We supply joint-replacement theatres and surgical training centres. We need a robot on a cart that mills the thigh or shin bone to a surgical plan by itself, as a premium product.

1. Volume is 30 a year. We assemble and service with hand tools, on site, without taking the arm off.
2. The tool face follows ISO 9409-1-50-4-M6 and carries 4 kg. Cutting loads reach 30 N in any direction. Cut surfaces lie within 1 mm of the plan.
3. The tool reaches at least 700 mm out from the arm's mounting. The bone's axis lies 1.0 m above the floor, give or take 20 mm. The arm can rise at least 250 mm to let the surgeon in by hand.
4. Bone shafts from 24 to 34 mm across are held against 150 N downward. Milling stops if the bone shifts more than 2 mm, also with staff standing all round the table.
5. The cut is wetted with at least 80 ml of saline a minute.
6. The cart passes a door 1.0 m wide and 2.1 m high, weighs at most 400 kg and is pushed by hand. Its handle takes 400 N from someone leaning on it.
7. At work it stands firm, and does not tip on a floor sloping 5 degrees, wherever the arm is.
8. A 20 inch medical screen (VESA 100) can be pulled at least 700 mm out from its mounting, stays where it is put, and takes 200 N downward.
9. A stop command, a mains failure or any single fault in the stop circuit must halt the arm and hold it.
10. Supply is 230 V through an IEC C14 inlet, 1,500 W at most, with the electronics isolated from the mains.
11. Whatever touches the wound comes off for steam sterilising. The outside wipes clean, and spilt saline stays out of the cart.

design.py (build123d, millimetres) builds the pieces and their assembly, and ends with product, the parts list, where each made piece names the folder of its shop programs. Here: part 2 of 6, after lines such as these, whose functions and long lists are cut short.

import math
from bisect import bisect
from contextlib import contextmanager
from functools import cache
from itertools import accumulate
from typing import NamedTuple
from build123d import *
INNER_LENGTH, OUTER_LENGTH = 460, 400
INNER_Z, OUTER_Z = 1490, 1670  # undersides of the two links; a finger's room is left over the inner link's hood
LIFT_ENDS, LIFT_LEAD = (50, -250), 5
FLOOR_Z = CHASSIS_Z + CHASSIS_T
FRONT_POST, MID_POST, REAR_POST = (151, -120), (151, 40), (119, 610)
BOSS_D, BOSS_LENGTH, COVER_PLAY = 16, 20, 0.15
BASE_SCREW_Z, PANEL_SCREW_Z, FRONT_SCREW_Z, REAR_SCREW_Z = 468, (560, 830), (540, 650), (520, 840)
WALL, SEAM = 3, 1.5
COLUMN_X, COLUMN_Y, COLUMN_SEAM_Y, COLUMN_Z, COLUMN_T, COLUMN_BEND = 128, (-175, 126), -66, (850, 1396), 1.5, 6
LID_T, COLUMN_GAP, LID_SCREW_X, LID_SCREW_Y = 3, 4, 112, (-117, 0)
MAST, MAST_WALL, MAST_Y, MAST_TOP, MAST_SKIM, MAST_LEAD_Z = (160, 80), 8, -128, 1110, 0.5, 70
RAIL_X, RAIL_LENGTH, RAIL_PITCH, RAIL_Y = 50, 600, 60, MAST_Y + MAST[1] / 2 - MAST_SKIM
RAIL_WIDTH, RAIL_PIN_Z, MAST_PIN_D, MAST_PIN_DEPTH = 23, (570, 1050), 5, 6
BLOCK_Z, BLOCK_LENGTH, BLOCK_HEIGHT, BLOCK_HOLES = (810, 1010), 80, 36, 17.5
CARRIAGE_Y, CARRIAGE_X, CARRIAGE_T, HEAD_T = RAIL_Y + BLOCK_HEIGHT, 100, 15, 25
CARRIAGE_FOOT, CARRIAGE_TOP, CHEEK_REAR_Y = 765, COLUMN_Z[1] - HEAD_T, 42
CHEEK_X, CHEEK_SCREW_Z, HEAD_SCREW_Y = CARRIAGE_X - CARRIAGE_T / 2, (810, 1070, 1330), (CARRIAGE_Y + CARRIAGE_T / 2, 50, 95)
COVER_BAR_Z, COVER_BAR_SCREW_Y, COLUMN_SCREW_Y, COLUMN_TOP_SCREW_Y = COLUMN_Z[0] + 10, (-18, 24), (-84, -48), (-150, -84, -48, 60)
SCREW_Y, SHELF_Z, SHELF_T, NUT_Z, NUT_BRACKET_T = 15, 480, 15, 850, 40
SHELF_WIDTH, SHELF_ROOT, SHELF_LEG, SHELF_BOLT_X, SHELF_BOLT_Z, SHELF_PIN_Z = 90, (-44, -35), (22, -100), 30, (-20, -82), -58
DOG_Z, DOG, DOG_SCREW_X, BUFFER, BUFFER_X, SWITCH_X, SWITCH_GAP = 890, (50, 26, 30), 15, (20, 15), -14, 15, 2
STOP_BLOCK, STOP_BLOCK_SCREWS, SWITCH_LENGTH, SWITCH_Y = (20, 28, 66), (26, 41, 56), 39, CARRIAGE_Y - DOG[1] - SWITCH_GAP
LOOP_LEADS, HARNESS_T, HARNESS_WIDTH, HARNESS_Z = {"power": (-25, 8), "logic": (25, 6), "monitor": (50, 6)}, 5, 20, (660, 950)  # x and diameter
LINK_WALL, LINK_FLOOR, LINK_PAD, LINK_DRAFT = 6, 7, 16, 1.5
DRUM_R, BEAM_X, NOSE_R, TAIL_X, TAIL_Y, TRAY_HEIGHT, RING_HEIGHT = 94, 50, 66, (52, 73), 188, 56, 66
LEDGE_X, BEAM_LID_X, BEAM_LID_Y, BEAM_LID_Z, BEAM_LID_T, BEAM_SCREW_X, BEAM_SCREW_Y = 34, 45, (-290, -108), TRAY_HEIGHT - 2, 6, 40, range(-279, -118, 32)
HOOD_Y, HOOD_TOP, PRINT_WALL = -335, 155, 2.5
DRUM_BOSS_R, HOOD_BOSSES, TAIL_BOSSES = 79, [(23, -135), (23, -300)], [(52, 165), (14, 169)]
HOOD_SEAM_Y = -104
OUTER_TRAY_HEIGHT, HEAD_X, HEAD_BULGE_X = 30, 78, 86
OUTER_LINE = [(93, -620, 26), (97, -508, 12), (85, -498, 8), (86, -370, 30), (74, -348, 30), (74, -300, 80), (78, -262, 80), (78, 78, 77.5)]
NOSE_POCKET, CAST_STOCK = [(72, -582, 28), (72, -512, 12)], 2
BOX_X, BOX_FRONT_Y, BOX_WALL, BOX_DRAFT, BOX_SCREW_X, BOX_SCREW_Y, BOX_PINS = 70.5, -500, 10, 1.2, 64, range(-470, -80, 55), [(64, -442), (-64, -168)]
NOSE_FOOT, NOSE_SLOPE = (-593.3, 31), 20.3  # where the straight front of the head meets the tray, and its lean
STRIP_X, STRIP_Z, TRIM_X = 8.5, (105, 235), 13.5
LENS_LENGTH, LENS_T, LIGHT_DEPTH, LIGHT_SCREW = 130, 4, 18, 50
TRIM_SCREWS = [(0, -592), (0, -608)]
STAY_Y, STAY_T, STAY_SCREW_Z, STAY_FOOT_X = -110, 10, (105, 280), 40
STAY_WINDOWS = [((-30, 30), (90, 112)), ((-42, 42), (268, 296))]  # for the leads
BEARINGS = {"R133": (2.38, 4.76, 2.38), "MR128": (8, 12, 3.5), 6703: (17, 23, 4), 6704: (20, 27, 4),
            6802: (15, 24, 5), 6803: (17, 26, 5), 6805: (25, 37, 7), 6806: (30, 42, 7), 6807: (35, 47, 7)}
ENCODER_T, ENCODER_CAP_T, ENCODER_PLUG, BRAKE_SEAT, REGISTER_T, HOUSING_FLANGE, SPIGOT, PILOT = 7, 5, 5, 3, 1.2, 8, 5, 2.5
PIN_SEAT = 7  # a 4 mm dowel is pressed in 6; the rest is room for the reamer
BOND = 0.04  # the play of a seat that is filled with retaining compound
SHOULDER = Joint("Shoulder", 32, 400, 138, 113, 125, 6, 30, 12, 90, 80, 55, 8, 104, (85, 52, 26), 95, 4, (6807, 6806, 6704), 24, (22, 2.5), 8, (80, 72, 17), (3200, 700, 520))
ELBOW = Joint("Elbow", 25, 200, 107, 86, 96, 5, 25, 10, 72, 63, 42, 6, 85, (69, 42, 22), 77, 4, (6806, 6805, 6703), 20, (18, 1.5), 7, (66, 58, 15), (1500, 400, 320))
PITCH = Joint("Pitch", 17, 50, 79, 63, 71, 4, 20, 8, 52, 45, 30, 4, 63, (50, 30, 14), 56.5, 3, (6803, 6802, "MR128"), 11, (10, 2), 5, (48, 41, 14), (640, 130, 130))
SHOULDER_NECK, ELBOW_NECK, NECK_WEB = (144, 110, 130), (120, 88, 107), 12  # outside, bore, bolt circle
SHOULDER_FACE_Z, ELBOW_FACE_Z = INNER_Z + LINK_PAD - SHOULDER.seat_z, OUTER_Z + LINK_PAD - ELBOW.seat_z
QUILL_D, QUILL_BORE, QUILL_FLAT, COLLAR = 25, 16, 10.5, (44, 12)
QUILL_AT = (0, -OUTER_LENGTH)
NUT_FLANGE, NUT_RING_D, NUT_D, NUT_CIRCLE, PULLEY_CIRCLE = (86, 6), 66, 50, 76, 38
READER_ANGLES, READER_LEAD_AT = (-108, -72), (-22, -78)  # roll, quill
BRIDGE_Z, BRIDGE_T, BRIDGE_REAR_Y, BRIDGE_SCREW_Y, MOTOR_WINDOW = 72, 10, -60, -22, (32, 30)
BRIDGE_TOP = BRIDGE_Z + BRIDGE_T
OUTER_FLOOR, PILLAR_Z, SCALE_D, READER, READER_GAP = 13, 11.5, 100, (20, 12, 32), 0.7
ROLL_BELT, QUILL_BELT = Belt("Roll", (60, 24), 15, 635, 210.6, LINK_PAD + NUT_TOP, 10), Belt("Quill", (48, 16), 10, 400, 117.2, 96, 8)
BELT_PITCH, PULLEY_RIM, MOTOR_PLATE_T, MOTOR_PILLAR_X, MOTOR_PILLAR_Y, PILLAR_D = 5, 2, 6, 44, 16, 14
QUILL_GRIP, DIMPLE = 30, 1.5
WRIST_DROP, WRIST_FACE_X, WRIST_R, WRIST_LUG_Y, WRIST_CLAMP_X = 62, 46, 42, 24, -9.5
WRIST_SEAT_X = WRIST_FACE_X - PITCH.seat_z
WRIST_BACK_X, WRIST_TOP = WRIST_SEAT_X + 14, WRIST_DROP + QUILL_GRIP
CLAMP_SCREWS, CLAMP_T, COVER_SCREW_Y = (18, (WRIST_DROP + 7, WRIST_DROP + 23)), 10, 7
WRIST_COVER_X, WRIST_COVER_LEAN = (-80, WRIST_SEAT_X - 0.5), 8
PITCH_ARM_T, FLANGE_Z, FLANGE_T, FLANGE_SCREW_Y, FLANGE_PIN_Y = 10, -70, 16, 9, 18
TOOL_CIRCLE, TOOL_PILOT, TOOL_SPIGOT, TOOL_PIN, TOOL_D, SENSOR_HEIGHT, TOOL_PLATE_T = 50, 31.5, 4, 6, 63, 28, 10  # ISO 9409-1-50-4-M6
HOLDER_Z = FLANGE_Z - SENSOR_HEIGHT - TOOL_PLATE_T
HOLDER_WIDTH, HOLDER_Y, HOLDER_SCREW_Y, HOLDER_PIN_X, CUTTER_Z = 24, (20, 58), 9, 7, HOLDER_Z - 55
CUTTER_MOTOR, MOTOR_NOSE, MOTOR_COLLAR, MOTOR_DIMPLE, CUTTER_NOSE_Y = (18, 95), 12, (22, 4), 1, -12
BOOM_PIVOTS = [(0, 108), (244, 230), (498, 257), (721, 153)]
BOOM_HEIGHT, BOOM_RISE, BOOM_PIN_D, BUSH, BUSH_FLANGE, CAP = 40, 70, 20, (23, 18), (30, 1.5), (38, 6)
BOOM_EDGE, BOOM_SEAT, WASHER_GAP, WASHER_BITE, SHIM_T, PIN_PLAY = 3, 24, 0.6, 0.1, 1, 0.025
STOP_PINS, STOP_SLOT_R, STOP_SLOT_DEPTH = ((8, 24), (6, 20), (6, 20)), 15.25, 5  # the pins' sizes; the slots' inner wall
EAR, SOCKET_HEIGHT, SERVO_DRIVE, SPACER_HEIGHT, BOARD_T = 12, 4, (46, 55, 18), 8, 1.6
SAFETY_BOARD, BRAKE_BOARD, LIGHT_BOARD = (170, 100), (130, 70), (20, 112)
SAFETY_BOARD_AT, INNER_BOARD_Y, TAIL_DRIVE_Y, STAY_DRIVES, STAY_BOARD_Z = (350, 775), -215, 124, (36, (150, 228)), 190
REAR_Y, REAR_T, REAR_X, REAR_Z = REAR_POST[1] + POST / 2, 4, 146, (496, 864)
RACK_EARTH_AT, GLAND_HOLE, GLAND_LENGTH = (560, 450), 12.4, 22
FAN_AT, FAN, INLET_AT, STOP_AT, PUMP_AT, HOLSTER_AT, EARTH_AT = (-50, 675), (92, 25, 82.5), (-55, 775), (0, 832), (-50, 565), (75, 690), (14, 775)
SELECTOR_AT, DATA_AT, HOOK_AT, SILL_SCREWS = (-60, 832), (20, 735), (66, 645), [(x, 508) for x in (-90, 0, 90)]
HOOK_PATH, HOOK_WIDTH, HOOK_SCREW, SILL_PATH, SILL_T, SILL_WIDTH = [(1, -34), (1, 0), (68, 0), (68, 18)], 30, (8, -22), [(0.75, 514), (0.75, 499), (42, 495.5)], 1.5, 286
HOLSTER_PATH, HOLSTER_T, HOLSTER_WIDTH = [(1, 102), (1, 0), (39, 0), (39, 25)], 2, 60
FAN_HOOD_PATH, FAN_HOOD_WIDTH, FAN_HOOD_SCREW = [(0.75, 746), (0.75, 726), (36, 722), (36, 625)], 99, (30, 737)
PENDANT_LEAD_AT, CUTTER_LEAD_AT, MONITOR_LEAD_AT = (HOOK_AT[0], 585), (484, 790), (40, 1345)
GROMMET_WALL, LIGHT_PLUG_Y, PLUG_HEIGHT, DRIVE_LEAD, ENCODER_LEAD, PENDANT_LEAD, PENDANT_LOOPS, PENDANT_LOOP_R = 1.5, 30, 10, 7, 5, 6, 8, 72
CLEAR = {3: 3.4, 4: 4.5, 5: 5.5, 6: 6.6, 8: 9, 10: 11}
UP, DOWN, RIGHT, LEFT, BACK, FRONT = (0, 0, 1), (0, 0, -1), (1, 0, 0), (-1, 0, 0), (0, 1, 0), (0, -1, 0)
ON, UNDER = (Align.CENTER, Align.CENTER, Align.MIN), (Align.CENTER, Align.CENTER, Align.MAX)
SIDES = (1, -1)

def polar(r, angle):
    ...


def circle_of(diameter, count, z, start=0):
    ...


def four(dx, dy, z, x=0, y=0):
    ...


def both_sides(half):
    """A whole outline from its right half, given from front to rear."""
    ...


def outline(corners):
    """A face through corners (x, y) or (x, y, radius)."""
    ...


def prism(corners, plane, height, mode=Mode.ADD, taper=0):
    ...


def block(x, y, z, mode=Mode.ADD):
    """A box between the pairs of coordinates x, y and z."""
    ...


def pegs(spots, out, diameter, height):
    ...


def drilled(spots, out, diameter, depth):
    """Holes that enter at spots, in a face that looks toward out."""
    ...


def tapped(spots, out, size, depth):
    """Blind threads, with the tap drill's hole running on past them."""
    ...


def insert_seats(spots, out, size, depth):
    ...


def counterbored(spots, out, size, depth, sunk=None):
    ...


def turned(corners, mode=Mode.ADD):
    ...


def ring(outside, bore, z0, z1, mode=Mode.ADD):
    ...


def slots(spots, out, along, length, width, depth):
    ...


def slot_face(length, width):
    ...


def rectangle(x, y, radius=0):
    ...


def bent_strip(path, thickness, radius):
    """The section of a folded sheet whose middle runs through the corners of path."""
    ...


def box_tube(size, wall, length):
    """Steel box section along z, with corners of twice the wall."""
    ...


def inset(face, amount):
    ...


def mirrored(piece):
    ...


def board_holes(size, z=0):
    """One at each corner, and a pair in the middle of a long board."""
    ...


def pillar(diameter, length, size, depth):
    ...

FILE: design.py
def make_rear_panel():
    """Lies flat; its own y is the cart's z."""
    # The cart's rear, with its fan, inlet, pump, stop button and pendant
    def pair(at, dx, dz=0):
        return [(at[0] + s * dx, at[1] + dz, REAR_T) for s in SIDES]
    with BuildPart() as part:
        prism(rectangle((-REAR_X, REAR_X), REAR_Z, 6), Plane.XY, REAR_T)
        for k in range(-3, 4):
            slots([(FAN_AT[0], FAN_AT[1] + 11 * k, REAR_T)], UP, RIGHT, 2 * round(math.sqrt(43 ** 2 - (11 * k) ** 2)), 6, REAR_T)
        prism(rectangle((INLET_AT[0] - 28, INLET_AT[0] + 28), (INLET_AT[1] - 15, INLET_AT[1] + 15), 2), Plane.XY, REAR_T, Mode.SUBTRACT)
        drilled([(*STOP_AT, REAR_T), (*SELECTOR_AT, REAR_T)], UP, 22.4, REAR_T)
        drilled([(*PUMP_AT, REAR_T)], UP, 12.5, REAR_T)
        drilled([(*PENDANT_LEAD_AT, REAR_T), (*DATA_AT, REAR_T)], UP, GLAND_HOLE, REAR_T)
        drilled(four(FAN[2] / 2, FAN[2] / 2, REAR_T, *FAN_AT), UP, CLEAR[4], REAR_T)
        drilled([(s * REAR_POST[0], z, REAR_T) for s in SIDES for z in REAR_SCREW_Z], UP, CLEAR[5], REAR_T)
        drilled(pair(INLET_AT, 35) + pair(HOLSTER_AT, 15, 90) + pair(HOOK_AT, *HOOK_SCREW), UP, 4, REAR_T)
        drilled(pair((FAN_AT[0], FAN_HOOD_SCREW[1]), FAN_HOOD_SCREW[0]), UP, 4, REAR_T)
        drilled([(*at, REAR_T) for at in (EARTH_AT, *SILL_SCREWS, *((PUMP_AT[0], PUMP_AT[1] + s * 38) for s in SIDES))], UP, 4, REAR_T)
    return part.part


def make_pendant_holster():
    """The lead lies in a slot that is open to the side, so that the pendant comes away with it."""
    with BuildPart() as part:
        prism(bent_strip(HOLSTER_PATH, HOLSTER_T, HOLSTER_T), Plane.YZ.offset(-HOLSTER_WIDTH / 2), HOLSTER_WIDTH)
        drilled([(s * 15, HOLSTER_T, 90) for s in SIDES], BACK, CLEAR[4], HOLSTER_T)
        prism(*holster_slot(), 2 * HOLSTER_T, Mode.SUBTRACT)
    return part.part


def holster_slot():
    width = PENDANT_LEAD + 3
    return slot_face(HOLSTER_WIDTH + width, width), Plane((HOLSTER_WIDTH / 2, 20.5, -HOLSTER_T))


def hook_screws(y):
    return [(s * HOOK_SCREW[0], y, HOOK_SCREW[1]) for s in SIDES]


def make_lead_hook():
    """The pendant's long lead hangs on it in loops."""
    with BuildPart() as part:
        prism(bent_strip(HOOK_PATH, HOLSTER_T, HOLSTER_T), Plane.YZ.offset(-HOOK_WIDTH / 2), HOOK_WIDTH)
        drilled(hook_screws(HOLSTER_T), BACK, CLEAR[4], HOLSTER_T)
    return part.part


def make_drip_sill():
    """Roofs the gap between rear panel and base covers, and sheds spilt saline outside."""
    with BuildPart() as part:
        prism(bent_strip(SILL_PATH, SILL_T, SILL_T), Plane.YZ.offset(-SILL_WIDTH / 2), SILL_WIDTH)
        drilled([(x, SILL_T, z) for x, z in SILL_SCREWS], BACK, CLEAR[4], SILL_T)
    return part.part


def fan_hood_screws(y):
    return [(s * FAN_HOOD_SCREW[0], y, FAN_HOOD_SCREW[1]) for s in SIDES]


def make_fan_hood():
    """Keeps splashes off the fan's slots. It is open below, by a little more than the slots' own area."""
    _, (_, root), (front, edge), (_, foot) = FAN_HOOD_PATH
    half = FAN_HOOD_WIDTH / 2
    with BuildPart() as part:
        prism(bent_strip(FAN_HOOD_PATH, SILL_T, SILL_T), Plane.YZ.offset(-half), FAN_HOOD_WIDTH)
        for x in (-half, half - SILL_T):
            prism([(COVER_PLAY, foot), (front, foot), (front, edge, 3), (COVER_PLAY, root - 1)], Plane.YZ.offset(x), SILL_T)
        drilled(fan_hood_screws(SILL_T), BACK, CLEAR[4], SILL_T)
    return part.part


# ======================================================================== Lift but for its covers
def rail_holes():
    return [MAST_TOP - RAIL_PITCH / 2 - RAIL_PITCH * k for k in range(RAIL_LENGTH // RAIL_PITCH)]


def stop_block_z(end):
    """The face that carries the upper (1) or lower (-1) buffer."""
    return DOG_Z + LIFT_ENDS[end < 0] + end * (DOG[2] / 2 + BUFFER[1])


def switch_heights():
    return [DOG_Z + end + s * (DOG[2] / 2 - 5) for s, end in zip(SIDES, LIFT_ENDS)]


def shelf_bolts(y, z0=0):
    return [(s * SHELF_BOLT_X, y, z0 + z) for s in SIDES for z in SHELF_BOLT_Z]


def shelf_pins(y, z0=0):
    return [(s * SHELF_BOLT_X, y, z0 + SHELF_PIN_Z) for s in SIDES]


def rail_pins(y, z0=0):
    """The right rail is pushed against these two pins, and the left one is set parallel to it by the carriage."""
    return [(RAIL_X - (RAIL_WIDTH + MAST_PIN_D) / 2, y, z0 + z) for z in RAIL_PIN_Z]


def make_mast():
    face = MAST[1] / 2
    with BuildPart() as part:
        box_tube(MAST, MAST_WALL, MAST_TOP - FLOOR_Z)
        block((-90, 90), (face - MAST_SKIM, face), (SHELF_Z + SHELF_LEG[1] - 10 - FLOOR_Z, MAST_TOP), Mode.SUBTRACT)  # one seat for the rails and the shelf
        drilled(shelf_bolts(face, SHELF_Z - FLOOR_Z), BACK, 8, MAST_WALL)
        drilled(shelf_pins(face, SHELF_Z - FLOOR_Z) + rail_pins(face, -FLOOR_Z), BACK, MAST_PIN_D, MAST_WALL)
        drilled([(s * RAIL_X, face, z - FLOOR_Z) for s in SIDES for z in rail_holes()], BACK, 6, MAST_WALL)
        drilled([(BUFFER_X, face, stop_block_z(s) + s * z - FLOOR_Z) for s in SIDES for z in STOP_BLOCK_SCREWS], BACK, 6, MAST_WALL)
        drilled([(SWITCH_X, face, z - FLOOR_Z) for z in switch_heights()], BACK, 12, MAST_WALL)
        drilled([(0, face, MAST_LEAD_Z)], BACK, 8 + 2 * GROMMET_WALL, MAST_WALL)  # the limit switches' leads
    return part.part


def stop_block_screws(y):
    return [(0, y, z) for z in STOP_BLOCK_SCREWS]


def make_stop_block():
    """Its back lies on the mast at y = 0, and its buffer hangs from z = 0."""
    width, depth, height = STOP_BLOCK
    with BuildPart() as part:
        block((-width / 2, width / 2), (0, depth), (0, height))
        counterbored(stop_block_screws(depth), BACK, 6, depth, 11)
        tapped([(0, depth - BUFFER[0] / 2, 0)], DOWN, 6, 12)
    return part.part


def lift_bolts(z):
    return four(25, 25, z)


def make_lift_shelf():
    """A bracket that is screwed and dowelled on the rails' seat, so that no weld lies between the screw and its rails."""
    back, (root_y, root_z), (leg_t, foot) = RAIL_Y - SCREW_Y, SHELF_ROOT, SHELF_LEG
    profile = [(back, SHELF_T), (42, SHELF_T), (42, 0), (root_y, 0, 9), (root_y, root_z, 4), (back + leg_t, root_z, 10), (back + leg_t, foot), (back, foot)]
    with BuildPart() as part:
        prism(profile, Plane.YZ.offset(-SHELF_WIDTH / 2), SHELF_WIDTH)
        drilled([(0, 0, SHELF_T)], UP, 46, SHELF_T)
        drilled(lift_bolts(SHELF_T), UP, CLEAR[6], SHELF_T)
        counterbored(shelf_bolts(root_y), BACK, 8, root_y - back, root_y - back - leg_t)
        drilled(shelf_pins(back), FRONT, MAST_PIN_D, MAST_PIN_DEPTH + 1)
    return part.part


def block_screws(y):
    return [(s * RAIL_X + a * BLOCK_HOLES, y, z + b * BLOCK_HOLES) for s in SIDES for z in BLOCK_Z for a in SIDES for b in SIDES]


def nut_bracket_screws(y, z0=0):
    return [(s * RAIL_X, y, NUT_Z + dz - z0) for s in SIDES for dz in (9, 31)]


def make_carriage_plate():
    """Stands in the cart's x and z, with its front face at y = 0."""
    with BuildPart() as part:
        block((-CARRIAGE_X, CARRIAGE_X), (0, CARRIAGE_T), (CARRIAGE_FOOT, CARRIAGE_TOP))
        counterbored(block_screws(CARRIAGE_T), BACK, 6, CARRIAGE_T, 7)
        drilled([(s * CHEEK_X, 0, z) for s in SIDES for z in CHEEK_SCREW_Z], FRONT, CLEAR[6], CARRIAGE_T)
        drilled(nut_bracket_screws(0) + [(s * DOG_SCREW_X, 0, DOG_Z) for s in SIDES], FRONT, 6, CARRIAGE_T)
        tapped([(s * CHEEK_X, CARRIAGE_T / 2, CARRIAGE_TOP) for s in SIDES], UP, 8, 18)
    return part.part


def make_carriage_cheek():
    """Lies flat; its own x and y are the cart's y and z."""
    front, middle = CARRIAGE_Y + CARRIAGE_T, CARRIAGE_T / 2
    with BuildPart() as part:
        prism([(front, CARRIAGE_FOOT), (CHEEK_REAR_Y, CARRIAGE_FOOT, 8), (CHEEK_REAR_Y, 1000, 100), (112, 1300, 60), (112, CARRIAGE_TOP), (front, CARRIAGE_TOP)], Plane.XY, CARRIAGE_T)
        tapped([(front, z, middle) for z in CHEEK_SCREW_Z], LEFT, 6, 18)
        tapped([(CHEEK_REAR_Y, HARNESS_Z[1], middle)], RIGHT, 5, 10)
        tapped([(y, CARRIAGE_TOP, middle) for y in HEAD_SCREW_Y[1:]], BACK, 8, 18)
        drilled([(y, COVER_BAR_Z, CARRIAGE_T) for y in COVER_BAR_SCREW_Y], UP, 6, CARRIAGE_T)
    return part.part


def head_plate_screws(z):
    return [(s * CHEEK_X, y, z) for s in SIDES for y in HEAD_SCREW_Y]


def lid_holes(z):
    return [(s * LID_SCREW_X, y, z) for y in LID_SCREW_Y for s in SIDES]


def make_head_plate():
    x = COLUMN_X - COLUMN_T
    with BuildPart() as part:
        prism(rectangle((-x, x), (COLUMN_Y[0] + COLUMN_T + 0.5, COLUMN_Y[1] - COLUMN_T - 0.5), COLUMN_BEND + 2), Plane.XY, HEAD_T)
        drilled([(0, 0, HEAD_T)], UP, SHOULDER_NECK[1] + 6, HEAD_T)
        drilled(circle_of(SHOULDER_NECK[2], 4, HEAD_T), UP, CLEAR[8], HEAD_T)
        counterbored(head_plate_screws(HEAD_T), UP, 8, HEAD_T, 9)
        drilled([(*BOOM_PIVOTS[0], HEAD_T)], UP, BOOM_PIN_D, BOOM_SEAT - LID_T)
        drilled([(*BOOM_PIVOTS[0], HEAD_T)], UP, CLEAR[8], HEAD_T)
        drilled([Vector(*BOOM_PIVOTS[0], HEAD_T) + stop_pin(0, 0)], UP, STOP_PINS[0][0], stop_pin_depth(0) - LID_T)
        tapped(lid_holes(HEAD_T), UP, 4, 8)
        for s in SIDES:
            tapped([(s * x, y, HEAD_T / 2) for y in COLUMN_TOP_SCREW_Y], (s, 0, 0), 4, 10)
    return part.part


def make_cover_bar():
    width = COLUMN_X - COLUMN_T - CARRIAGE_X
    with BuildPart() as part:
        block((0, width), (-96, 36), (-10, 10))
        counterbored([(width, y, 0) for y in COVER_BAR_SCREW_Y], RIGHT, 6, width, 7.5)
        tapped([(width, y, 0) for y in COLUMN_SCREW_Y], RIGHT, 4, 10)
    return part.part


def make_nut_bracket():
    front = CARRIAGE_Y + CARRIAGE_T - SCREW_Y
    with BuildPart() as part:
        prism(both_sides([(62, front), (62, front + 15, 3), (36, front + 15, 10), (36, 36, 24)]), Plane.XY, NUT_BRACKET_T)
        drilled([(0, 0, NUT_BRACKET_T)], UP, 40, NUT_BRACKET_T)
        tapped(circle_of(51, 4, 0, 45), DOWN, 6, 16)
        drilled(nut_bracket_screws(front + 15, NUT_Z), BACK, CLEAR[6], 15)
    return part.part


def make_stop_dog():
    """Of steel, which the limit switches sense just before it meets a buffer."""
    with BuildPart() as part:
        prism(rectangle((-DOG[0] / 2, DOG[0] / 2), (-DOG[2] / 2, DOG[2] / 2), 2), Plane.XY, DOG[1])
        counterbored([(s * DOG_SCREW_X, 0, DOG[1]) for s in SIDES], UP, 6, DOG[1], 7)
    return part.part


def column_path(end):
    x, y, seam = COLUMN_X - COLUMN_T / 2, end - math.copysign(COLUMN_T / 2, end), COLUMN_SEAM_Y + math.copysign(SEAM / 2, end)
    return [(-x, seam), (-x, y), (x, y), (x, seam)]


def column_screws(end, side):
    spots = [(y, COVER_BAR_Z) for y in COLUMN_SCREW_Y] + [(y, CARRIAGE_TOP + HEAD_T / 2) for y in COLUMN_TOP_SCREW_Y]
    return [(side * COLUMN_X, y, z) for y, z in spots if (y - COLUMN_SEAM_Y) * end > 0]


def column_cover(end):
    with BuildPart() as part:
        prism(bent_strip(column_path(end), COLUMN_T, COLUMN_BEND), Plane.XY.offset(COLUMN_Z[0]), COLUMN_Z[1] - COLUMN_Z[0])
        for s in SIDES:
            drilled(column_screws(end, s), (s, 0, 0), CLEAR[4], COLUMN_T)
        if end > 0:
            drilled([(MONITOR_LEAD_AT[0], end, MONITOR_LEAD_AT[1])], BACK, GLAND_HOLE, COLUMN_T)
    return part.part


def make_front_column_cover():
    return column_cover(COLUMN_Y[0])


def make_rear_column_cover():
    return column_cover(COLUMN_Y[1])


def column_lid(end):
    seam, corner = COLUMN_SEAM_Y + math.copysign(SEAM / 2, end), COLUMN_BEND + COLUMN_T
    r = SHOULDER_NECK[0] / 2 + 1
    tongue = [(r, seam), (r, 0)] if end > 0 else [(r - 0.5, seam), (r - 0.5, -26)]  # the halves slide in round the neck
    with BuildPart() as part:
        prism(both_sides([(COLUMN_X, end, corner), (COLUMN_X, seam), *tongue]), Plane.XY, LID_T)
        drilled([(0, 0, LID_T)], UP, 2 * r, LID_T)
        drilled([p for p in lid_holes(LID_T) if (p[1] - COLUMN_SEAM_Y) * end > 0], UP, CLEAR[4], LID_T)
        if end > 0:
            drilled([(*BOOM_PIVOTS[0], LID_T)], UP, BOOM_PIN_D + 0.5, LID_T)
            drilled([Vector(*BOOM_PIVOTS[0], LID_T) + stop_pin(0, 0)], UP, STOP_PINS[0][0] + 0.5, LID_T)
    return part.part


def make_front_column_lid():
    return column_lid(COLUMN_Y[0])


def make_rear_column_lid():
    return column_lid(COLUMN_Y[1])


# ======================================================================== Joint cartridges
def joint_bolts(j, z):
    return circle_of(j.bolt_circle, 6, z)


def keeper_bolts(j, z):
    """Two screws that keep gear and housing together on the bench."""
    return circle_of(j.bolt_circle, 2, z, 90)


def lid_screws(j, z):
    return circle_of(j.lid_circle, 4, z, 45)


def brake_screws(j, z):
    return circle_of(j.brake[1], 3, z, 90)


def output_bolts(j, z):
    return circle_of(j.output_circle, 6, z)


def output_dowel(j, z):
    return [(0, j.output_circle / 2, z)]


def make_joint_housing(j):
    _, bearing_d, width = BEARINGS[j.bearings[0]]
    z, flange, shoulder = j.housing_z, j.housing_z + HOUSING_FLANGE, j.bearing_z + width
    with BuildPart() as part:
        turned([(j.spigot_d, z, 0.5), (j.flange_d, z, 0.5), (j.flange_d, flange, 0.5), (j.body_d, flange), (j.body_d, j.lid_z, 0.5),
                (j.stator[0], j.lid_z, 0.5), (j.stator[0], j.stator_z), (bearing_d - 3, j.stator_z), (bearing_d - 3, shoulder), (bearing_d + BOND, shoulder),
                (bearing_d + BOND, z + SPIGOT + 1, 0.5), (j.spigot_d, z + SPIGOT + 1)])
        drilled(joint_bolts(j, flange) + keeper_bolts(j, flange), UP, CLEAR[j.bolt], HOUSING_FLANGE)
        tapped(lid_screws(j, j.lid_z), UP, j.lid_bolt, 3 * j.lid_bolt)
    return part.part


def make_joint_lid(j):
    _, bearing_d, _ = BEARINGS[j.bearings[1]]
    foot, pilot = j.lid_z - PILOT, j.stator[0] - 0.04
    with BuildPart() as part:
        turned([(bearing_d - 3, foot), (pilot, foot, 0.5), (pilot, j.lid_z), (j.body_d, j.lid_z, 0.3), (j.body_d, j.brake_z, 0.5),
                (bearing_d + BOND, j.brake_z, 0.5), (bearing_d + BOND, j.lid_z), (bearing_d - 3, j.lid_z)])
        drilled(lid_screws(j, j.brake_z), UP, CLEAR[j.lid_bolt], j.brake_z - j.lid_z)
        drilled(brake_screws(j, j.brake_z), UP, 3, j.brake_z - foot)
        drilled([(j.lead_x, 0, j.brake_z)], UP, j.lead + 0.5, j.brake_z - foot)  # the motor's lead
    return part.part


def make_encoder_cap(j):
    """Centred in the output's read head, it carries the bearing that keeps that encoder's disc running true."""
    _, bearing_d, width = BEARINGS[j.bearings[2]]
    foot, seat = j.cap_z - REGISTER_T, j.top_z - width
    with BuildPart() as part:
        turned([(bearing_d - 1.5, foot), (j.register - 0.02, foot, 0.3), (j.register - 0.02, j.cap_z), (j.brake[0], j.cap_z, 0.3), (j.brake[0], j.top_z, 0.5),
                (bearing_d + BOND / 2, j.top_z, 0.3), (bearing_d + BOND / 2, seat), (bearing_d - 1.5, seat)])
        drilled(brake_screws(j, j.top_z), UP, CLEAR[3], ENCODER_CAP_T)
        drilled([(j.lead_x, 0, j.top_z)], UP, j.lead + 0.5, ENCODER_CAP_T)
    return part.part


def shaft_steps(j):
    """Diameters of the rotor shaft: wave generator, first bearing, magnet ring, second bearing, brake and encoder."""
    first, second = (BEARINGS[b][0] for b in j.bearings[:2])
    return first + 2, first, max(first - 2, second + 1.5), second, second - 1


def make_rotor_shaft(j):
    wave, first, magnet, second, tail = shaft_steps(j)
    foot, top = j.housing_z - 9, j.encoder_z + ENCODER_T - 1.5
    step, seat_end = j.bearing_z + BEARINGS[j.bearings[0]][2], j.lid_z + BEARINGS[j.bearings[1]][2]
    with BuildPart() as part:
        turned([(j.shaft_bore, foot), (wave - BOND, foot, 0.5), (wave - BOND, j.bearing_z), (first + 0.01, j.bearing_z), (first + 0.01, step), (magnet - BOND, step),
                (magnet - BOND, j.lid_z), (second + 0.01, j.lid_z), (second + 0.01, seat_end), (tail - BOND, seat_end), (tail - BOND, top, 0.5), (j.shaft_bore, top)])
    return part.part


def make_cable_tube(j):
    """Turns with the output and shields the harness from the rotor. One turned end stands in the gear; the other carries the second encoder's disc and runs in the cap's bearing."""
    outside, bore, end, low, high = j.tube[0], j.tube[0] - 2 * j.tube[1], j.journal - BOND / 2, j.seat_z - 4, j.cap_z - ENCODER_T + 0.5
    with BuildPart() as part:
        turned([(bore, 0), (end, 0, 0.3), (end, low), (outside, low), (outside, high), (end, high), (end, j.top_z, 0.3), (bore, j.top_z)])
    return part.part


def make_gear_case(j):
    race, cup, top = j.seat_z - 12, j.spigot_d - 8, j.housing_z + SPIGOT
    with BuildPart() as part:
        turned([(j.output_d + 0.1, 4), (j.pilot_d - 0.04, 4, 0.5), (j.pilot_d - 0.04, j.seat_z), (j.flange_d, j.seat_z), (j.flange_d, j.housing_z), (j.spigot_d - 0.04, j.housing_z),
                (j.spigot_d - 0.04, top, 0.5), (cup + 0.2, top), (cup + 0.2, race + 9), (j.output_d + 0.1, race + 9), (j.output_d + 0.1, race + 6.05),
                (j.output_d + 8.1, race + 6.05), (j.output_d + 8.1, race - 0.05), (j.output_d + 0.1, race - 0.05)])
        drilled(joint_bolts(j, j.housing_z), UP, CLEAR[j.bolt], j.flange_t)
        drilled(keeper_bolts(j, j.housing_z), UP, j.bolt, j.flange_t)
    return part.part


def make_gear_output(j):
    """Output flange, inner race of the crossed-roller bearing, and flexspline."""
    race, cup, top, bore = j.seat_z - 12, j.spigot_d - 8, j.housing_z + SPIGOT - 1, j.journal
    with BuildPart() as part:
        turned([(bore, 0), (j.output_d - 0.04, 0, 0.5), (j.output_d - 0.04, race), (j.output_d + 8, race), (j.output_d + 8, race + 6), (j.output_d - 0.04, race + 6),
                (j.output_d - 0.04, race + 8.5), (cup, race + 8.5), (cup, top), (cup - 2, top), (cup - 2, race + 8), (bore, race + 8)])
        drilled(output_bolts(j, 0), DOWN, j.output_bolt, 2 * j.output_bolt + 3)
        drilled(output_dowel(j, 0), DOWN, 4, 6)
    return part.part


def make_wave_generator(j):
    with BuildPart() as part:
        ring(j.spigot_d - 10.1, shaft_steps(j)[0], j.housing_z - 8, j.housing_z + 3)
    return part.part


def make_stator(j):
    with BuildPart() as part:
        top = j.stator_z + j.stator[2]
        turned([(j.stator[1], j.stator_z), (j.stator[0] - BOND, j.stator_z, 0.5), (j.stator[0] - BOND, top, 0.5), (j.stator[1], top)])
    return part.part


def make_magnet_ring(j):
    with BuildPart() as part:
        ring(j.stator[1] - 1, shaft_steps(j)[2], j.stator_z + 1.5, j.stator_z + j.stator[2] - 1.5)
    return part.part


def lead_notch(j, z0, z1):
    half = j.lead / 2 + 0.5
    block((j.lead_x - half, j.brake[0]), (-half, half), (z0, z1), Mode.SUBTRACT)


def make_brake_body(j):
    """Its spigot stands in the lid's bearing seat."""
    room, hub, z, spigot, recess = j.register, shaft_steps(j)[4] + 5, j.brake_z, BEARINGS[j.bearings[1]][1], j.encoder_z - REGISTER_T - 0.3
    with BuildPart() as part:
        turned([(hub, z - PILOT), (spigot, z - PILOT, 0.3), (spigot, z), (j.brake[0], z), (j.brake[0], j.encoder_z), (room, j.encoder_z), (room, recess), (hub, recess),
                (hub, z + 5.2), (room, z + 5.2), (room, z + 1.8), (hub, z + 1.8)])
        drilled(brake_screws(j, j.encoder_z), UP, CLEAR[3], j.brake[2])
        lead_notch(j, z, j.encoder_z)
    return part.part


def make_brake_disc(j):
    bore, z = shaft_steps(j)[4], j.brake_z
    with BuildPart() as part:
        turned([(bore, z - BRAKE_SEAT, 0.3), (bore + 3.5, z - BRAKE_SEAT), (bore + 3.5, z + 2), (j.brake[1] - 15, z + 2), (j.brake[1] - 15, z + 5), (bore + 3.5, z + 5), (bore + 3.5, z + 9), (bore, z + 9)])
    return part.part


def make_encoder_head(j):
    """With a spigot below, a recess above, and a keyed socket on its rim; the upper head plugs into the lower one."""
    hub, room, r = shaft_steps(j)[4] + 6, j.register, j.brake[0] / 2
    with BuildPart() as part:
        turned([(hub, -REGISTER_T), (room - 0.02, -REGISTER_T, 0.3), (room - 0.02, 0), (j.brake[0], 0), (j.brake[0], ENCODER_T), (room, ENCODER_T), (room, 2.5), (hub, 2.5)])
        block((1 - r, -r - ENCODER_PLUG), (-5, 5), (0, ENCODER_T))
        drilled(brake_screws(j, ENCODER_T), UP, CLEAR[3], ENCODER_T)
        lead_notch(j, 0, ENCODER_T)
    return part.part


def make_encoder_disc(j, bore):
    with BuildPart() as part:
        turned([(bore, 0.5), (bore + 4, 0.5), (bore + 4, 3), (j.brake[1] - 15, 3), (j.brake[1] - 15, 5.5), (bore, 5.5)])
    return part.part


def neck(j, size, height, start):
    """Carries a joint's output: piloted below, and screwed to the output from inside."""
    outside, bore, circle = size
    with BuildPart() as part:
        turned([(bore, -3, 0.5), (bore + 5.88, -3, 0.5), (bore + 5.88, 0), (outside, 0, 0.5), (outside, height + PILOT, 1), (j.output_d, height + PILOT, 0.5),
                (j.output_d, height), (j.tube[0], height), (j.tube[0], height - NECK_WEB), (bore, height - NECK_WEB)])
        drilled(output_bolts(j, height), UP, CLEAR[j.output_bolt], NECK_WEB)
        drilled(output_dowel(j, height), UP, 4, PIN_SEAT)
        tapped(circle_of(circle, 4, 0, start), DOWN, 8, 18)
    return part.part


def make_shoulder_neck():
    return neck(SHOULDER, SHOULDER_NECK, SHOULDER_FACE_Z - COLUMN_Z[1], 0)


def make_elbow_neck():
    return neck(ELBOW, ELBOW_NECK, ELBOW_FACE_Z - INNER_Z - RING_HEIGHT, 45)


# ======================================================================== Inner link
@cache
def keyhole(nose):
    """The link in plan: tail, drum and beam. With nose it runs on to the elbow; without, it ends as the hood does."""
    with BuildSketch() as plan:
        Circle(DRUM_R)
        add(outline(both_sides([(BEAM_X, -INNER_LENGTH) if nose else (BEAM_X, HOOD_Y, 34), (BEAM_X, 0)])))
        add(outline(both_sides([(TAIL_X[0] - 6, 55), (TAIL_X[1], 140, 60), (TAIL_X[1], TAIL_Y, 24)])))
        if nose:
            with Locations((0, -INNER_LENGTH)):
                Circle(NOSE_R)
        waist = math.sqrt(DRUM_R ** 2 - BEAM_X ** 2), INNER_LENGTH - math.sqrt(NOSE_R ** 2 - BEAM_X ** 2)
        fillet([v for v in plan.vertices() if any(abs(v.Y + y) < 0.01 for y in waist)], 25)
        fillet([v for v in plan.vertices() if v.Y > 0 and abs(math.hypot(v.X, v.Y) - DRUM_R) < 0.01], 5)
    return plan.face()


def cone(at, diameter, z0, z1, mode=Mode.ADD):
    """A cast boss or cored hole with draft; diameter is its size at z0."""
    with Locations((*at, min(z0, z1))):
        ends = (diameter / 2, diameter / 2 - abs(z1 - z0) * math.tan(math.radians(2)))
        Cone(*(ends if z1 > z0 else ends[::-1]), abs(z1 - z0), align=ON, mode=mode)


def cast_pad(at, diameter, bore, floor, top):
    """A ring that stands on a casting's floor, with a fillet at its foot and a cored bore."""
    section = [(bore - 2, floor - 1), (diameter + 6, floor - 1), (diameter + 6, floor), (diameter, floor, 2), (diameter - (top - floor) * 0.07, top), (bore - 2, top)]
    revolve(Plane((*at, 0), x_dir=RIGHT, z_dir=FRONT) * outline([(c[0] / 2, *c[1:]) for c in section]), Axis((*at, 0), UP))
    cone(at, bore, top, 0, Mode.SUBTRACT)


def cast_pocket(plan, top, floor, draft=LINK_DRAFT):
    with BuildPart() as pocket:
        extrude(Plane.XY.offset(top) * plan, top - floor, dir=DOWN, taper=draft)
        fillet(pocket.faces().sort_by(Axis.Z)[0].edges(), 3)
    return pocket.part


@cache
def inner_link_casting(stock=0):
    elbow, top = (0, -INNER_LENGTH), RING_HEIGHT + stock
    with BuildSketch() as room:
        add(inset(keyhole(False), LINK_WALL))
        add(outline(rectangle((-DRUM_R, DRUM_R), (-INNER_LENGTH, -20))), mode=Mode.SUBTRACT)
        Circle(DRUM_R - LINK_WALL)
        add(outline(rectangle((-LEDGE_X, LEDGE_X), (-INNER_LENGTH, 0))))
        with Locations(elbow):
            Circle(NOSE_R - 1, mode=Mode.SUBTRACT)
            Circle(ELBOW_NECK[1] / 2 - 1)
        add(outline(rectangle((-15, 15), (-INNER_LENGTH, -300))))  # the harness passes under the elbow's neck
        fillet([v for v in room.vertices() if -INNER_LENGTH < v.Y < -60 and abs(v.X) < LEDGE_X + 1], 6)
    pocket = cast_pocket(room.face(), top + 1, LINK_FLOOR)
    with BuildPart() as part:
        prism(keyhole(True), Plane.XY, TRAY_HEIGHT, taper=LINK_DRAFT)
        cone(elbow, 2 * NOSE_R - 5, TRAY_HEIGHT - 1, top)
        add(pocket, mode=Mode.SUBTRACT)
        cast_pad((0, 0), SHOULDER.flange_d + 4, SHOULDER.pilot_d - 6, LINK_FLOOR, LINK_PAD + stock)
    return part.part


def drum_bosses(z):
    return [(*polar(DRUM_BOSS_R, a), z) for a in (30, 150, 210, 330)]


def hood_screws(z):
    return drum_bosses(z) + [(s * x, y, z) for s in SIDES for x, y in HOOD_BOSSES + TAIL_BOSSES]


def elbow_neck_bolts(z):
    return [(x, y - INNER_LENGTH, z) for x, y, _ in circle_of(ELBOW_NECK[2], 4, 0, 45)]

def drive_screws(z=0):
    return [(0, s * (SERVO_DRIVE[1] / 2 + 4), z) for s in SIDES]


def beam_lid_outline(play=0):
    return rectangle((-BEAM_LID_X - play, BEAM_LID_X + play), (BEAM_LID_Y[0] - play, BEAM_LID_Y[1] + play), 8 + play)


def beam_screws(z):
    return [(s * BEAM_SCREW_X, y, z) for s in SIDES for y in BEAM_SCREW_Y]


def make_beam_lid():
    """Closes the inner link's channel to a box, which does not twist when the elbow is bent."""
    with BuildPart() as part:
        prism(beam_lid_outline(), Plane.XY, BEAM_LID_T)
        drilled(beam_screws(BEAM_LID_T), UP, CLEAR[5], BEAM_LID_T)
        drilled([(s * HOOD_BOSSES[0][0], HOOD_BOSSES[0][1], BEAM_LID_T) for s in SIDES], UP, 12.5, BEAM_LID_T)
        drilled([(v, u + INNER_BOARD_Y, BEAM_LID_T) for u, v, _ in board_holes(BRAKE_BOARD)], UP, 3, BEAM_LID_T)
    return part.part


def make_inner_link():
    casting = inner_link_casting()
    with BuildPart() as part:
        add(casting)
        drilled([(0, 0, LINK_PAD)], UP, SHOULDER.pilot_d, LINK_PAD)
        drilled(joint_bolts(SHOULDER, LINK_PAD), UP, SHOULDER.bolt, LINK_PAD)
        drilled([(0, -INNER_LENGTH, RING_HEIGHT)], UP, ELBOW_NECK[1] + 6, 4)
        counterbored(elbow_neck_bolts(0), DOWN, 8, RING_HEIGHT, 20)
        counterbored(hood_screws(0), DOWN, 4, LINK_FLOOR + 2, 1.5)
        drilled([(v, TAIL_DRIVE_Y, 0) for _, v, _ in drive_screws()], DOWN, 3, LINK_FLOOR)
        prism(beam_lid_outline(0.5), Plane.XY.offset(BEAM_LID_Z), TRAY_HEIGHT - BEAM_LID_Z, Mode.SUBTRACT)
        tapped(beam_screws(BEAM_LID_Z), UP, 5, 12)
    return part.part


@cache
def hood_body(wall):
    foot = TRAY_HEIGHT + 1 - bool(wall)
    with BuildPart() as part:
        prism(inset(keyhole(False), 1.5 + wall), Plane.XY.offset(foot), HOOD_TOP - wall - foot, taper=LINK_DRAFT)
        fillet(part.faces().sort_by(Axis.Z)[-1].edges(), 12 - wall)
    return part.part


def hood_piece(zone, bosses, lip=False):
    """The part of the inner link's hood that lies over zone, with posts that stand on the link's floor."""
    outside, room, foot = hood_body(0), hood_body(PRINT_WALL), TRAY_HEIGHT + 1
    with BuildPart() as part:
        add(outside)
        if lip:
            block((0, BEAM_X - 2), (HOOD_Y + 36, -INNER_LENGTH), (foot, foot + PRINT_WALL))
            drilled([(0, -INNER_LENGTH, HOOD_TOP)], UP, 2 * NOSE_R, HOOD_TOP)
        add(room, mode=Mode.SUBTRACT)
        prism(zone, Plane.XY, HOOD_TOP + 1, Mode.INTERSECT)
        pegs([(x, y, LINK_FLOOR) for x, y, *_ in bosses], UP, 10, HOOD_TOP - LINK_FLOOR - 1.5)
        insert_seats([(x, y, LINK_FLOOR) for x, y, *_ in bosses], DOWN, 4, 12)
    return part.part


def make_drum_cover():
    with BuildSketch() as zone:
        Circle(DRUM_R - 0.5)
        add(outline(rectangle((-100, 100), (HOOD_SEAM_Y + 0.4, 0))))
    return hood_piece(zone.face(), drum_bosses(0))


@cache
def make_right_hood():
    return hood_piece(rectangle((SEAM / 2, 100), (-420, HOOD_SEAM_Y - 0.4)), HOOD_BOSSES, lip=True)


def make_left_hood():
    return mirrored(make_right_hood())


@cache
def make_right_tail_cover():
    with BuildSketch() as zone:
        add(outline(rectangle((SEAM / 2, 100), (40, 200))))
        Circle(DRUM_R + 1, mode=Mode.SUBTRACT)
    return hood_piece(zone.face(), TAIL_BOSSES)


def make_left_tail_cover():
    return mirrored(make_right_tail_cover())


# ======================================================================== Outer link; its origin is under the elbow
def motor_y(belt):
    return belt.centres - OUTER_LENGTH


def motor_plate_z(belt):
    return belt.z + belt.width + 2 * PULLEY_RIM + 5


def motor_pillars(belt, z):
    return four(MOTOR_PILLAR_X, MOTOR_PILLAR_Y, z, 0, motor_y(belt))


def pillar_foot(belt):
    """The roll motor stands on the link's floor, and the quill motor on the bridge."""
    return PILLAR_Z if belt is ROLL_BELT else BRIDGE_TOP


def box_screws(z):
    return [(s * BOX_SCREW_X, y, z) for s in SIDES for y in BOX_SCREW_Y]


def box_plan(half, front):
    return both_sides([(half, front, half - 46), (half, half, half - 0.5)])


def box_top():
    """How far the draft has drawn the outside of the link's walls in at their top."""
    return round(BRIDGE_Z * math.tan(math.radians(BOX_DRAFT)), 1)


def nut_screws(z, y=0):
    return [(a, b + y, z) for a, b, _ in circle_of(NUT_CIRCLE, 4, 0, 45)]


def stay_feet(z):
    return [(s * STAY_FOOT_X, STAY_Y - STAY_T / 2, z) for s in SIDES]


@cache
def outer_link_casting(stock=0):
    """A deep trough inside the head's covers, on a sole that shows under them. The nut bridge closes it to a box."""
    inward = box_top() + BOX_WALL
    trough = cast_pocket(outline(box_plan(BOX_X - inward, BOX_FRONT_Y + inward)), BRIDGE_Z + CAST_STOCK + 1, OUTER_FLOOR, BOX_DRAFT)
    nose = cast_pocket(outline(both_sides(NOSE_POCKET)), OUTER_TRAY_HEIGHT + 1, OUTER_FLOOR)
    with BuildPart() as part:
        prism(both_sides(OUTER_LINE), Plane.XY, OUTER_TRAY_HEIGHT, taper=LINK_DRAFT)
        prism(box_plan(BOX_X, BOX_FRONT_Y), Plane.XY, BRIDGE_Z + stock, taper=BOX_DRAFT)
        sole = min(part.faces(), key=lambda face: abs(face.center().Z - OUTER_TRAY_HEIGHT))
        fillet(sole.inner_wires()[0].edges(), 2.5)
        add([trough, nose], mode=Mode.SUBTRACT)
        cast_pad((0, 0), 2 * BOX_SCREW_X, ELBOW.pilot_d - 6, OUTER_FLOOR, LINK_PAD + CAST_STOCK)
        cast_pad(QUILL_AT, NUT_FLANGE[0] + 4, NUT_RING_D - 6, OUTER_FLOOR, LINK_PAD + stock)
    return part.part


def make_outer_link():
    casting = outer_link_casting()
    with BuildPart() as part:
        add(casting)
        drilled([(0, 0, LINK_PAD + CAST_STOCK)], UP, ELBOW.flange_d + 4, CAST_STOCK)
        drilled([(0, 0, LINK_PAD)], UP, ELBOW.pilot_d, LINK_PAD)
        drilled(joint_bolts(ELBOW, LINK_PAD), UP, ELBOW.bolt, LINK_PAD)
        drilled([(*QUILL_AT, LINK_PAD)], UP, NUT_RING_D, LINK_PAD)
        drilled(nut_screws(LINK_PAD, -OUTER_LENGTH), UP, 4, LINK_PAD)
        drilled(motor_pillars(ROLL_BELT, OUTER_FLOOR), UP, PILLAR_D + 2, OUTER_FLOOR - PILLAR_Z)
        counterbored(motor_pillars(ROLL_BELT, 0), DOWN, 5, OUTER_FLOOR, 1.5)
        tapped(box_screws(BRIDGE_Z), UP, 5, 12)
        drilled([(*p, BRIDGE_Z) for p in BOX_PINS], UP, 5, 8)
        counterbored([(*p, 0) for p in TRIM_SCREWS], DOWN, 4, OUTER_TRAY_HEIGHT, 16)
    return part.part


def make_motor_pillar(belt):
    return pillar(PILLAR_D, motor_plate_z(belt) - pillar_foot(belt), 5, 12)


def reader_place(angle, z, way):
    return Plane((*polar(SCALE_D / 2 + READER_GAP + READER[1] / 2, angle), z), x_dir=(*polar(1, angle + 90), 0), z_dir=way)


def reader_screws(angle, z):
    return [tuple(reader_place(angle, z, UP).from_local_coords((s * 6, 0, 0))) for s in SIDES]


def make_nut_bridge():
    """The lid of the outer link's box, in that link's x and y. A dowel and a diamond pin put the screw nut's seat over the spline nut's."""
    x, front, ear, y = BOX_X - box_top(), BOX_FRONT_Y + box_top(), HEAD_BULGE_X - WALL, BRIDGE_SCREW_Y - OUTER_LENGTH
    (half_x, half_y), motor = MOTOR_WINDOW, motor_y(ROLL_BELT)
    with BuildPart() as part:
        prism(both_sides([(x, front, x - 46), (x, y - 9, 8), (ear, y - 9), (ear, y + 9), (x, y + 9, 8), (x, BRIDGE_REAR_Y, 8)]), Plane.XY, BRIDGE_T)
        prism(rectangle((-half_x, half_x), (motor - half_y, motor + half_y), 8), Plane.XY, BRIDGE_T, Mode.SUBTRACT)
        drilled(motor_pillars(ROLL_BELT, BRIDGE_T), UP, 11, BRIDGE_T)  # for the key that tensions the roll belt
        drilled([(*p, BRIDGE_T) for p in BOX_PINS], UP, 5, BRIDGE_T)
        drilled(box_screws(BRIDGE_T) + motor_pillars(QUILL_BELT, BRIDGE_T) + stay_feet(BRIDGE_T), UP, CLEAR[5], BRIDGE_T)
        drilled([(*QUILL_AT, BRIDGE_T)], UP, NUT_RING_D, BRIDGE_T)
        drilled(nut_screws(BRIDGE_T, -OUTER_LENGTH), UP, 4, BRIDGE_T)
        drilled([Vector(p) + Vector(QUILL_AT) for angle in READER_ANGLES for p in reader_screws(angle, BRIDGE_T)], UP, CLEAR[3], BRIDGE_T)
        drilled([Vector(*READER_LEAD_AT, BRIDGE_T) + Vector(QUILL_AT)], UP, 11, BRIDGE_T)
        for s in SIDES:
            tapped([(s * ear, y, BRIDGE_T / 2)], (s, 0, 0), 4, 10)
    return part.part


def make_motor_plate():
    """Slots let it slide forward to slip the belt on, and back to tension it."""
    with BuildPart() as part:
        prism(rectangle((-MOTOR_PILLAR_X - 10, MOTOR_PILLAR_X + 10), (-28, 28), 6), Plane.XY, MOTOR_PLATE_T)
        drilled([(0, 0, MOTOR_PLATE_T)], UP, 26.4, MOTOR_PLATE_T)
        drilled(four(16, 16, MOTOR_PLATE_T), UP, CLEAR[4], MOTOR_PLATE_T)
        slots(four(MOTOR_PILLAR_X, MOTOR_PILLAR_Y, MOTOR_PLATE_T), UP, BACK, 16, CLEAR[5], MOTOR_PLATE_T)
    return part.part


def make_stop_collar():
    with BuildPart() as part:
        turned([(QUILL_D + 0.04, 0, 0.5), (COLLAR[0], 0, 0.5), (COLLAR[0], COLLAR[1], 0.5), (QUILL_D + 0.04, COLLAR[1], 0.5)])
        drilled([(COLLAR[0] / 2, 0, COLLAR[1] / 2)], RIGHT, 5, 12)
    return part.part


def stay_drives():
    return [(s * STAY_DRIVES[0], z) for s in SIDES for z in STAY_DRIVES[1]]


def make_head_stay():
    """A bulkhead that carries the head's covers, drives and brake board. Lies flat; its own y is the link's z."""
    x = HEAD_X - WALL
    side = [(x, BRIDGE_TOP), (x, 119), (68, 125, 6), (68, 260, 6), (x, 266), (x, 294), (55, 305, 10)]
    with BuildPart() as part:
        prism(both_sides(side), Plane.XY, STAY_T)
        for window in STAY_WINDOWS:
            prism(rectangle(*window, 8), Plane.XY, STAY_T, Mode.SUBTRACT)
        drilled([(a, z + v, STAY_T) for a, z in stay_drives() for _, v, _ in drive_screws()], UP, 3, STAY_T)
        drilled([(v, STAY_BOARD_Z + u, STAY_T) for u, v, _ in board_holes(BRAKE_BOARD)], UP, 3, STAY_T)
        tapped([(s * STAY_FOOT_X, BRIDGE_TOP, STAY_T / 2) for s in SIDES], FRONT, 5, 12)
        for s in SIDES:
            tapped([(s * x, z, STAY_T / 2) for z in STAY_SCREW_Z], (s, 0, 0), 4, 10)
    return part.part


def slope_point(z, depth):
    """(y, z) at the height z on the head's front, moved depth inward."""
    a = math.radians(NOSE_SLOPE)
    return NOSE_FOOT[0] + (z - NOSE_FOOT[1]) * math.tan(a) + depth * math.cos(a), z - depth * math.sin(a)


def strip_plane(depth):
    """At the middle of the status strip, looking out."""
    a = math.radians(NOSE_SLOPE)
    return Plane((0, *slope_point(sum(STRIP_Z) / 2, depth)), x_dir=RIGHT, z_dir=(0, -math.cos(a), math.sin(a)))


def make_nose_trim():
    """The grey strip on the nose. It runs on behind the status strip, and carries its lens and lamps."""
    foot, low, high = OUTER_TRAY_HEIGHT, STRIP_Z[0] - 2, STRIP_Z[1] - 2
    profile = [(-617, foot), (-617, foot + 10, 3), (slope_point(foot + 10, -0.5)[0] - 0.1, foot + 10, 4), slope_point(low - 4, -0.5), slope_point(low - 4, LIGHT_DEPTH),
               slope_point(high, LIGHT_DEPTH), slope_point(high, LIGHT_DEPTH + 8), (slope_point(foot, 0)[0] + 27, foot)]
    with BuildPart() as part:
        prism(profile, Plane.YZ.offset(-TRIM_X + 1), 2 * TRIM_X - 2)
        for s in SIDES:
            y = s * (LENS_LENGTH / 2 - 3.5)
            prism(rectangle((-6, 6), (y - 3.5, y + 3.5)), strip_plane(LIGHT_DEPTH + 2), LIGHT_DEPTH + 2.5 - LENS_T)
        plane = strip_plane(LIGHT_DEPTH)
        lands = [plane.from_local_coords((0, s * LIGHT_SCREW, 0)) for s in SIDES]
        insert_seats(lands, plane.z_dir, 3, 9)
        insert_seats([(*p, foot) for p in TRIM_SCREWS], DOWN, 4, 7.5)
    return part.part


def make_status_lens():
    with BuildPart() as part:
        prism(rectangle((-STRIP_X + 0.5, STRIP_X - 0.5), (-LENS_LENGTH / 2, LENS_LENGTH / 2), 4), Plane.XY, LENS_T)
        fillet(part.faces().sort_by(Axis.Z)[-1].edges(), 1.5)
    return part.part


# ======================================================================== Wrist and cutter
def pitch_plane(x=WRIST_FACE_X):
    return Plane((x, 0, 0), x_dir=BACK, z_dir=LEFT)


def round_pitch(spots):
    return [pitch_plane().from_local_coords(p) for p in spots]


def clamp_screws(x):
    return [(x, s * CLAMP_SCREWS[0], z) for s in SIDES for z in CLAMP_SCREWS[1]]


def wrist_cover_screws(x):
    return [(x, s * COVER_SCREW_Y, WRIST_DROP + QUILL_GRIP / 2) for s in SIDES]


def lollipop(radius, half_width, reach, blend):
    """A disc with a stem along +x."""
    with BuildSketch() as plan:
        Circle(radius)
        add(outline(rectangle((0, reach), (-half_width, half_width))))
        fillet([v for v in plan.vertices() if abs(math.hypot(v.X, v.Y) - radius) < 0.01 and v.X > 0 and abs(v.Y) > 1], blend)
    return plan.face()


def make_wrist_body():
    plan = lollipop(WRIST_R, WRIST_LUG_Y, WRIST_TOP, 12)
    with BuildPart() as part:
        prism(plan, Plane((WRIST_SEAT_X, 0, 0), x_dir=UP, z_dir=RIGHT), WRIST_BACK_X - WRIST_SEAT_X)
        block((WRIST_CLAMP_X, WRIST_SEAT_X), (-WRIST_LUG_Y, WRIST_LUG_Y), (WRIST_DROP - 6, WRIST_TOP))
        drilled([(WRIST_BACK_X, 0, 0)], RIGHT, PITCH.pilot_d, WRIST_BACK_X - WRIST_SEAT_X)
        drilled(round_pitch(joint_bolts(PITCH, PITCH.seat_z)), LEFT, PITCH.bolt, WRIST_BACK_X - WRIST_SEAT_X)
        slots([(-QUILL_D / 2, 0, WRIST_TOP)], UP, RIGHT, 2 * QUILL_D, QUILL_D, QUILL_GRIP)
        slots([(-QUILL_BORE / 2, 0, WRIST_DROP)], UP, RIGHT, 2 * QUILL_BORE, QUILL_BORE, 6)
        tapped(clamp_screws(WRIST_CLAMP_X), LEFT, 5, 14)
    return part.part


def make_quill_clamp():
    """Bears on the flat of the quill, and so keys the wrist to it."""
    x = -QUILL_FLAT - CLAMP_T
    with BuildPart() as part:
        block((x, -QUILL_FLAT), (-WRIST_LUG_Y, WRIST_LUG_Y), (WRIST_DROP, WRIST_TOP))
        drilled(clamp_screws(x), LEFT, CLEAR[5], CLAMP_T)
        drilled(wrist_cover_screws(x), LEFT, 3, CLAMP_T)
    return part.part


def make_wrist_cover():
    def hull(wall):
        r, top = WRIST_R + 3.5 - wall, WRIST_TOP + 3.5 - wall
        foot = r / math.tan(math.radians(45 - WRIST_COVER_LEAN / 2))
        with BuildPart() as solid:
            prism(both_sides([(foot, -r, r), (foot - (top + r) * math.tan(math.radians(WRIST_COVER_LEAN)), top, 8 - wall)]), Plane.YZ.offset(WRIST_COVER_X[0] + wall), WRIST_COVER_X[1] - WRIST_COVER_X[0])
            fillet(solid.faces().sort_by(Axis.X)[0].edges(), 7 - wall)
        return solid.part
    outside, room, seat = hull(0), hull(PRINT_WALL), -QUILL_FLAT - CLAMP_T
    with BuildPart() as part:
        add(outside)
        add(room, mode=Mode.SUBTRACT)
        pegs(wrist_cover_screws(seat), LEFT, 10, seat - WRIST_COVER_X[0] - 1)
        counterbored(wrist_cover_screws(WRIST_COVER_X[0]), LEFT, 3, seat - WRIST_COVER_X[0], seat - WRIST_COVER_X[0] - 4)
        slots([(20, 0, WRIST_TOP + 5)], UP, RIGHT, 40 + QUILL_D + 2, QUILL_D + 2, 6)
    return part.part


def flange_screws(x):
    return [(x, s * FLANGE_SCREW_Y, FLANGE_Z + FLANGE_T / 2) for s in SIDES]


def flange_pins():
    return [(WRIST_FACE_X - PILOT, s * FLANGE_PIN_Y, FLANGE_Z + FLANGE_T / 2) for s in SIDES]


def make_pitch_arm():
    plan, face = lollipop(28, 22, -FLANGE_Z, 20), WRIST_FACE_X + PITCH_ARM_T
    with BuildPart() as part:
        prism(plan, Plane((WRIST_FACE_X - PILOT, 0, 0), x_dir=DOWN, z_dir=RIGHT), PITCH_ARM_T + PILOT)
        drilled([(WRIST_FACE_X - PILOT, 0, 0)], LEFT, PITCH.output_d, PILOT)
        drilled([(face, 0, 0)], RIGHT, 9, PITCH_ARM_T)
        counterbored(round_pitch(output_bolts(PITCH, -PITCH_ARM_T)), RIGHT, 4, PITCH_ARM_T, 4)
        drilled(round_pitch(output_dowel(PITCH, 0)), LEFT, 4, PIN_SEAT)
        counterbored(flange_screws(face), RIGHT, 5, PITCH_ARM_T + PILOT)
        drilled(flange_pins(), LEFT, 4, 6)
    return part.part


def tool_bolts(z):
    return circle_of(TOOL_CIRCLE, 4, z, 45)


def tool_pin(z):
    return [(-TOOL_CIRCLE / 2, 0, z)]


def make_tool_flange():
    """The force sensor is piloted and pinned under it, and screwed on from above; the robot's tool face is the sensor's other side."""
    plan = lollipop(TOOL_D / 2, 22, WRIST_FACE_X - PILOT, 10)
    with BuildPart() as part:
        prism(plan, Plane.XY.offset(FLANGE_Z), FLANGE_T)
        drilled([(0, 0, FLANGE_Z)], DOWN, TOOL_PILOT, TOOL_SPIGOT + 1)
        drilled(tool_pin(FLANGE_Z), DOWN, TOOL_PIN, PIN_SEAT + 1)
        drilled(flange_pins(), RIGHT, 4, PIN_SEAT)
        counterbored(tool_bolts(FLANGE_Z + FLANGE_T), UP, 6, FLANGE_T, 7)
        tapped(flange_screws(WRIST_FACE_X - PILOT), RIGHT, 5, 12)
    return part.part


def holder_screws(z):
    return [(0, s * HOLDER_SCREW_Y, z) for s in SIDES]


def holder_pins(z):
    return [(s * HOLDER_PIN_X, 0, z) for s in SIDES]


def make_tool_plate():
    """Its spigot and pin fit the ISO 9409-1-50-4-M6 face of the force sensor."""
    top = TOOL_PLATE_T + TOOL_SPIGOT
    with BuildPart() as part:
        turned([(0, 0), (TOOL_D, 0, 1), (TOOL_D, TOOL_PLATE_T, 0.5), (TOOL_PILOT - 0.02, TOOL_PLATE_T), (TOOL_PILOT - 0.02, top, 0.5), (0, top)])
        drilled(tool_bolts(TOOL_PLATE_T), UP, CLEAR[6], TOOL_PLATE_T)
        drilled(tool_pin(TOOL_PLATE_T), UP, TOOL_PIN, PIN_SEAT + 1)
        counterbored(holder_screws(top), UP, 5, top, top - 7)
        drilled(holder_pins(0), DOWN, 4, 6)
    return part.part


def make_cutter_holder():
    """The motor's collar stops on its front face, which takes the thrust and sets the tool's length."""
    z, low, (front, rear) = CUTTER_Z, CUTTER_Z - 15, HOLDER_Y
    profile = [(-18, HOLDER_Z), (-18, HOLDER_Z - 14, 8), (front, z + 17, 9), (front, low, 3), (rear, low, 4), (rear, z + 16, 10), (18, HOLDER_Z - 8, 9), (18, HOLDER_Z)]
    with BuildPart() as part:
        prism(profile, Plane.YZ.offset(-HOLDER_WIDTH / 2), HOLDER_WIDTH)
        drilled([(0, rear, z)], BACK, CUTTER_MOTOR[0], rear - front)
        drilled([(0, (front + rear) / 2, low)], DOWN, 5, 8)
        tapped(holder_screws(HOLDER_Z), UP, 5, 10)
        drilled(holder_pins(HOLDER_Z), UP, 4, PIN_SEAT)
    return part.part
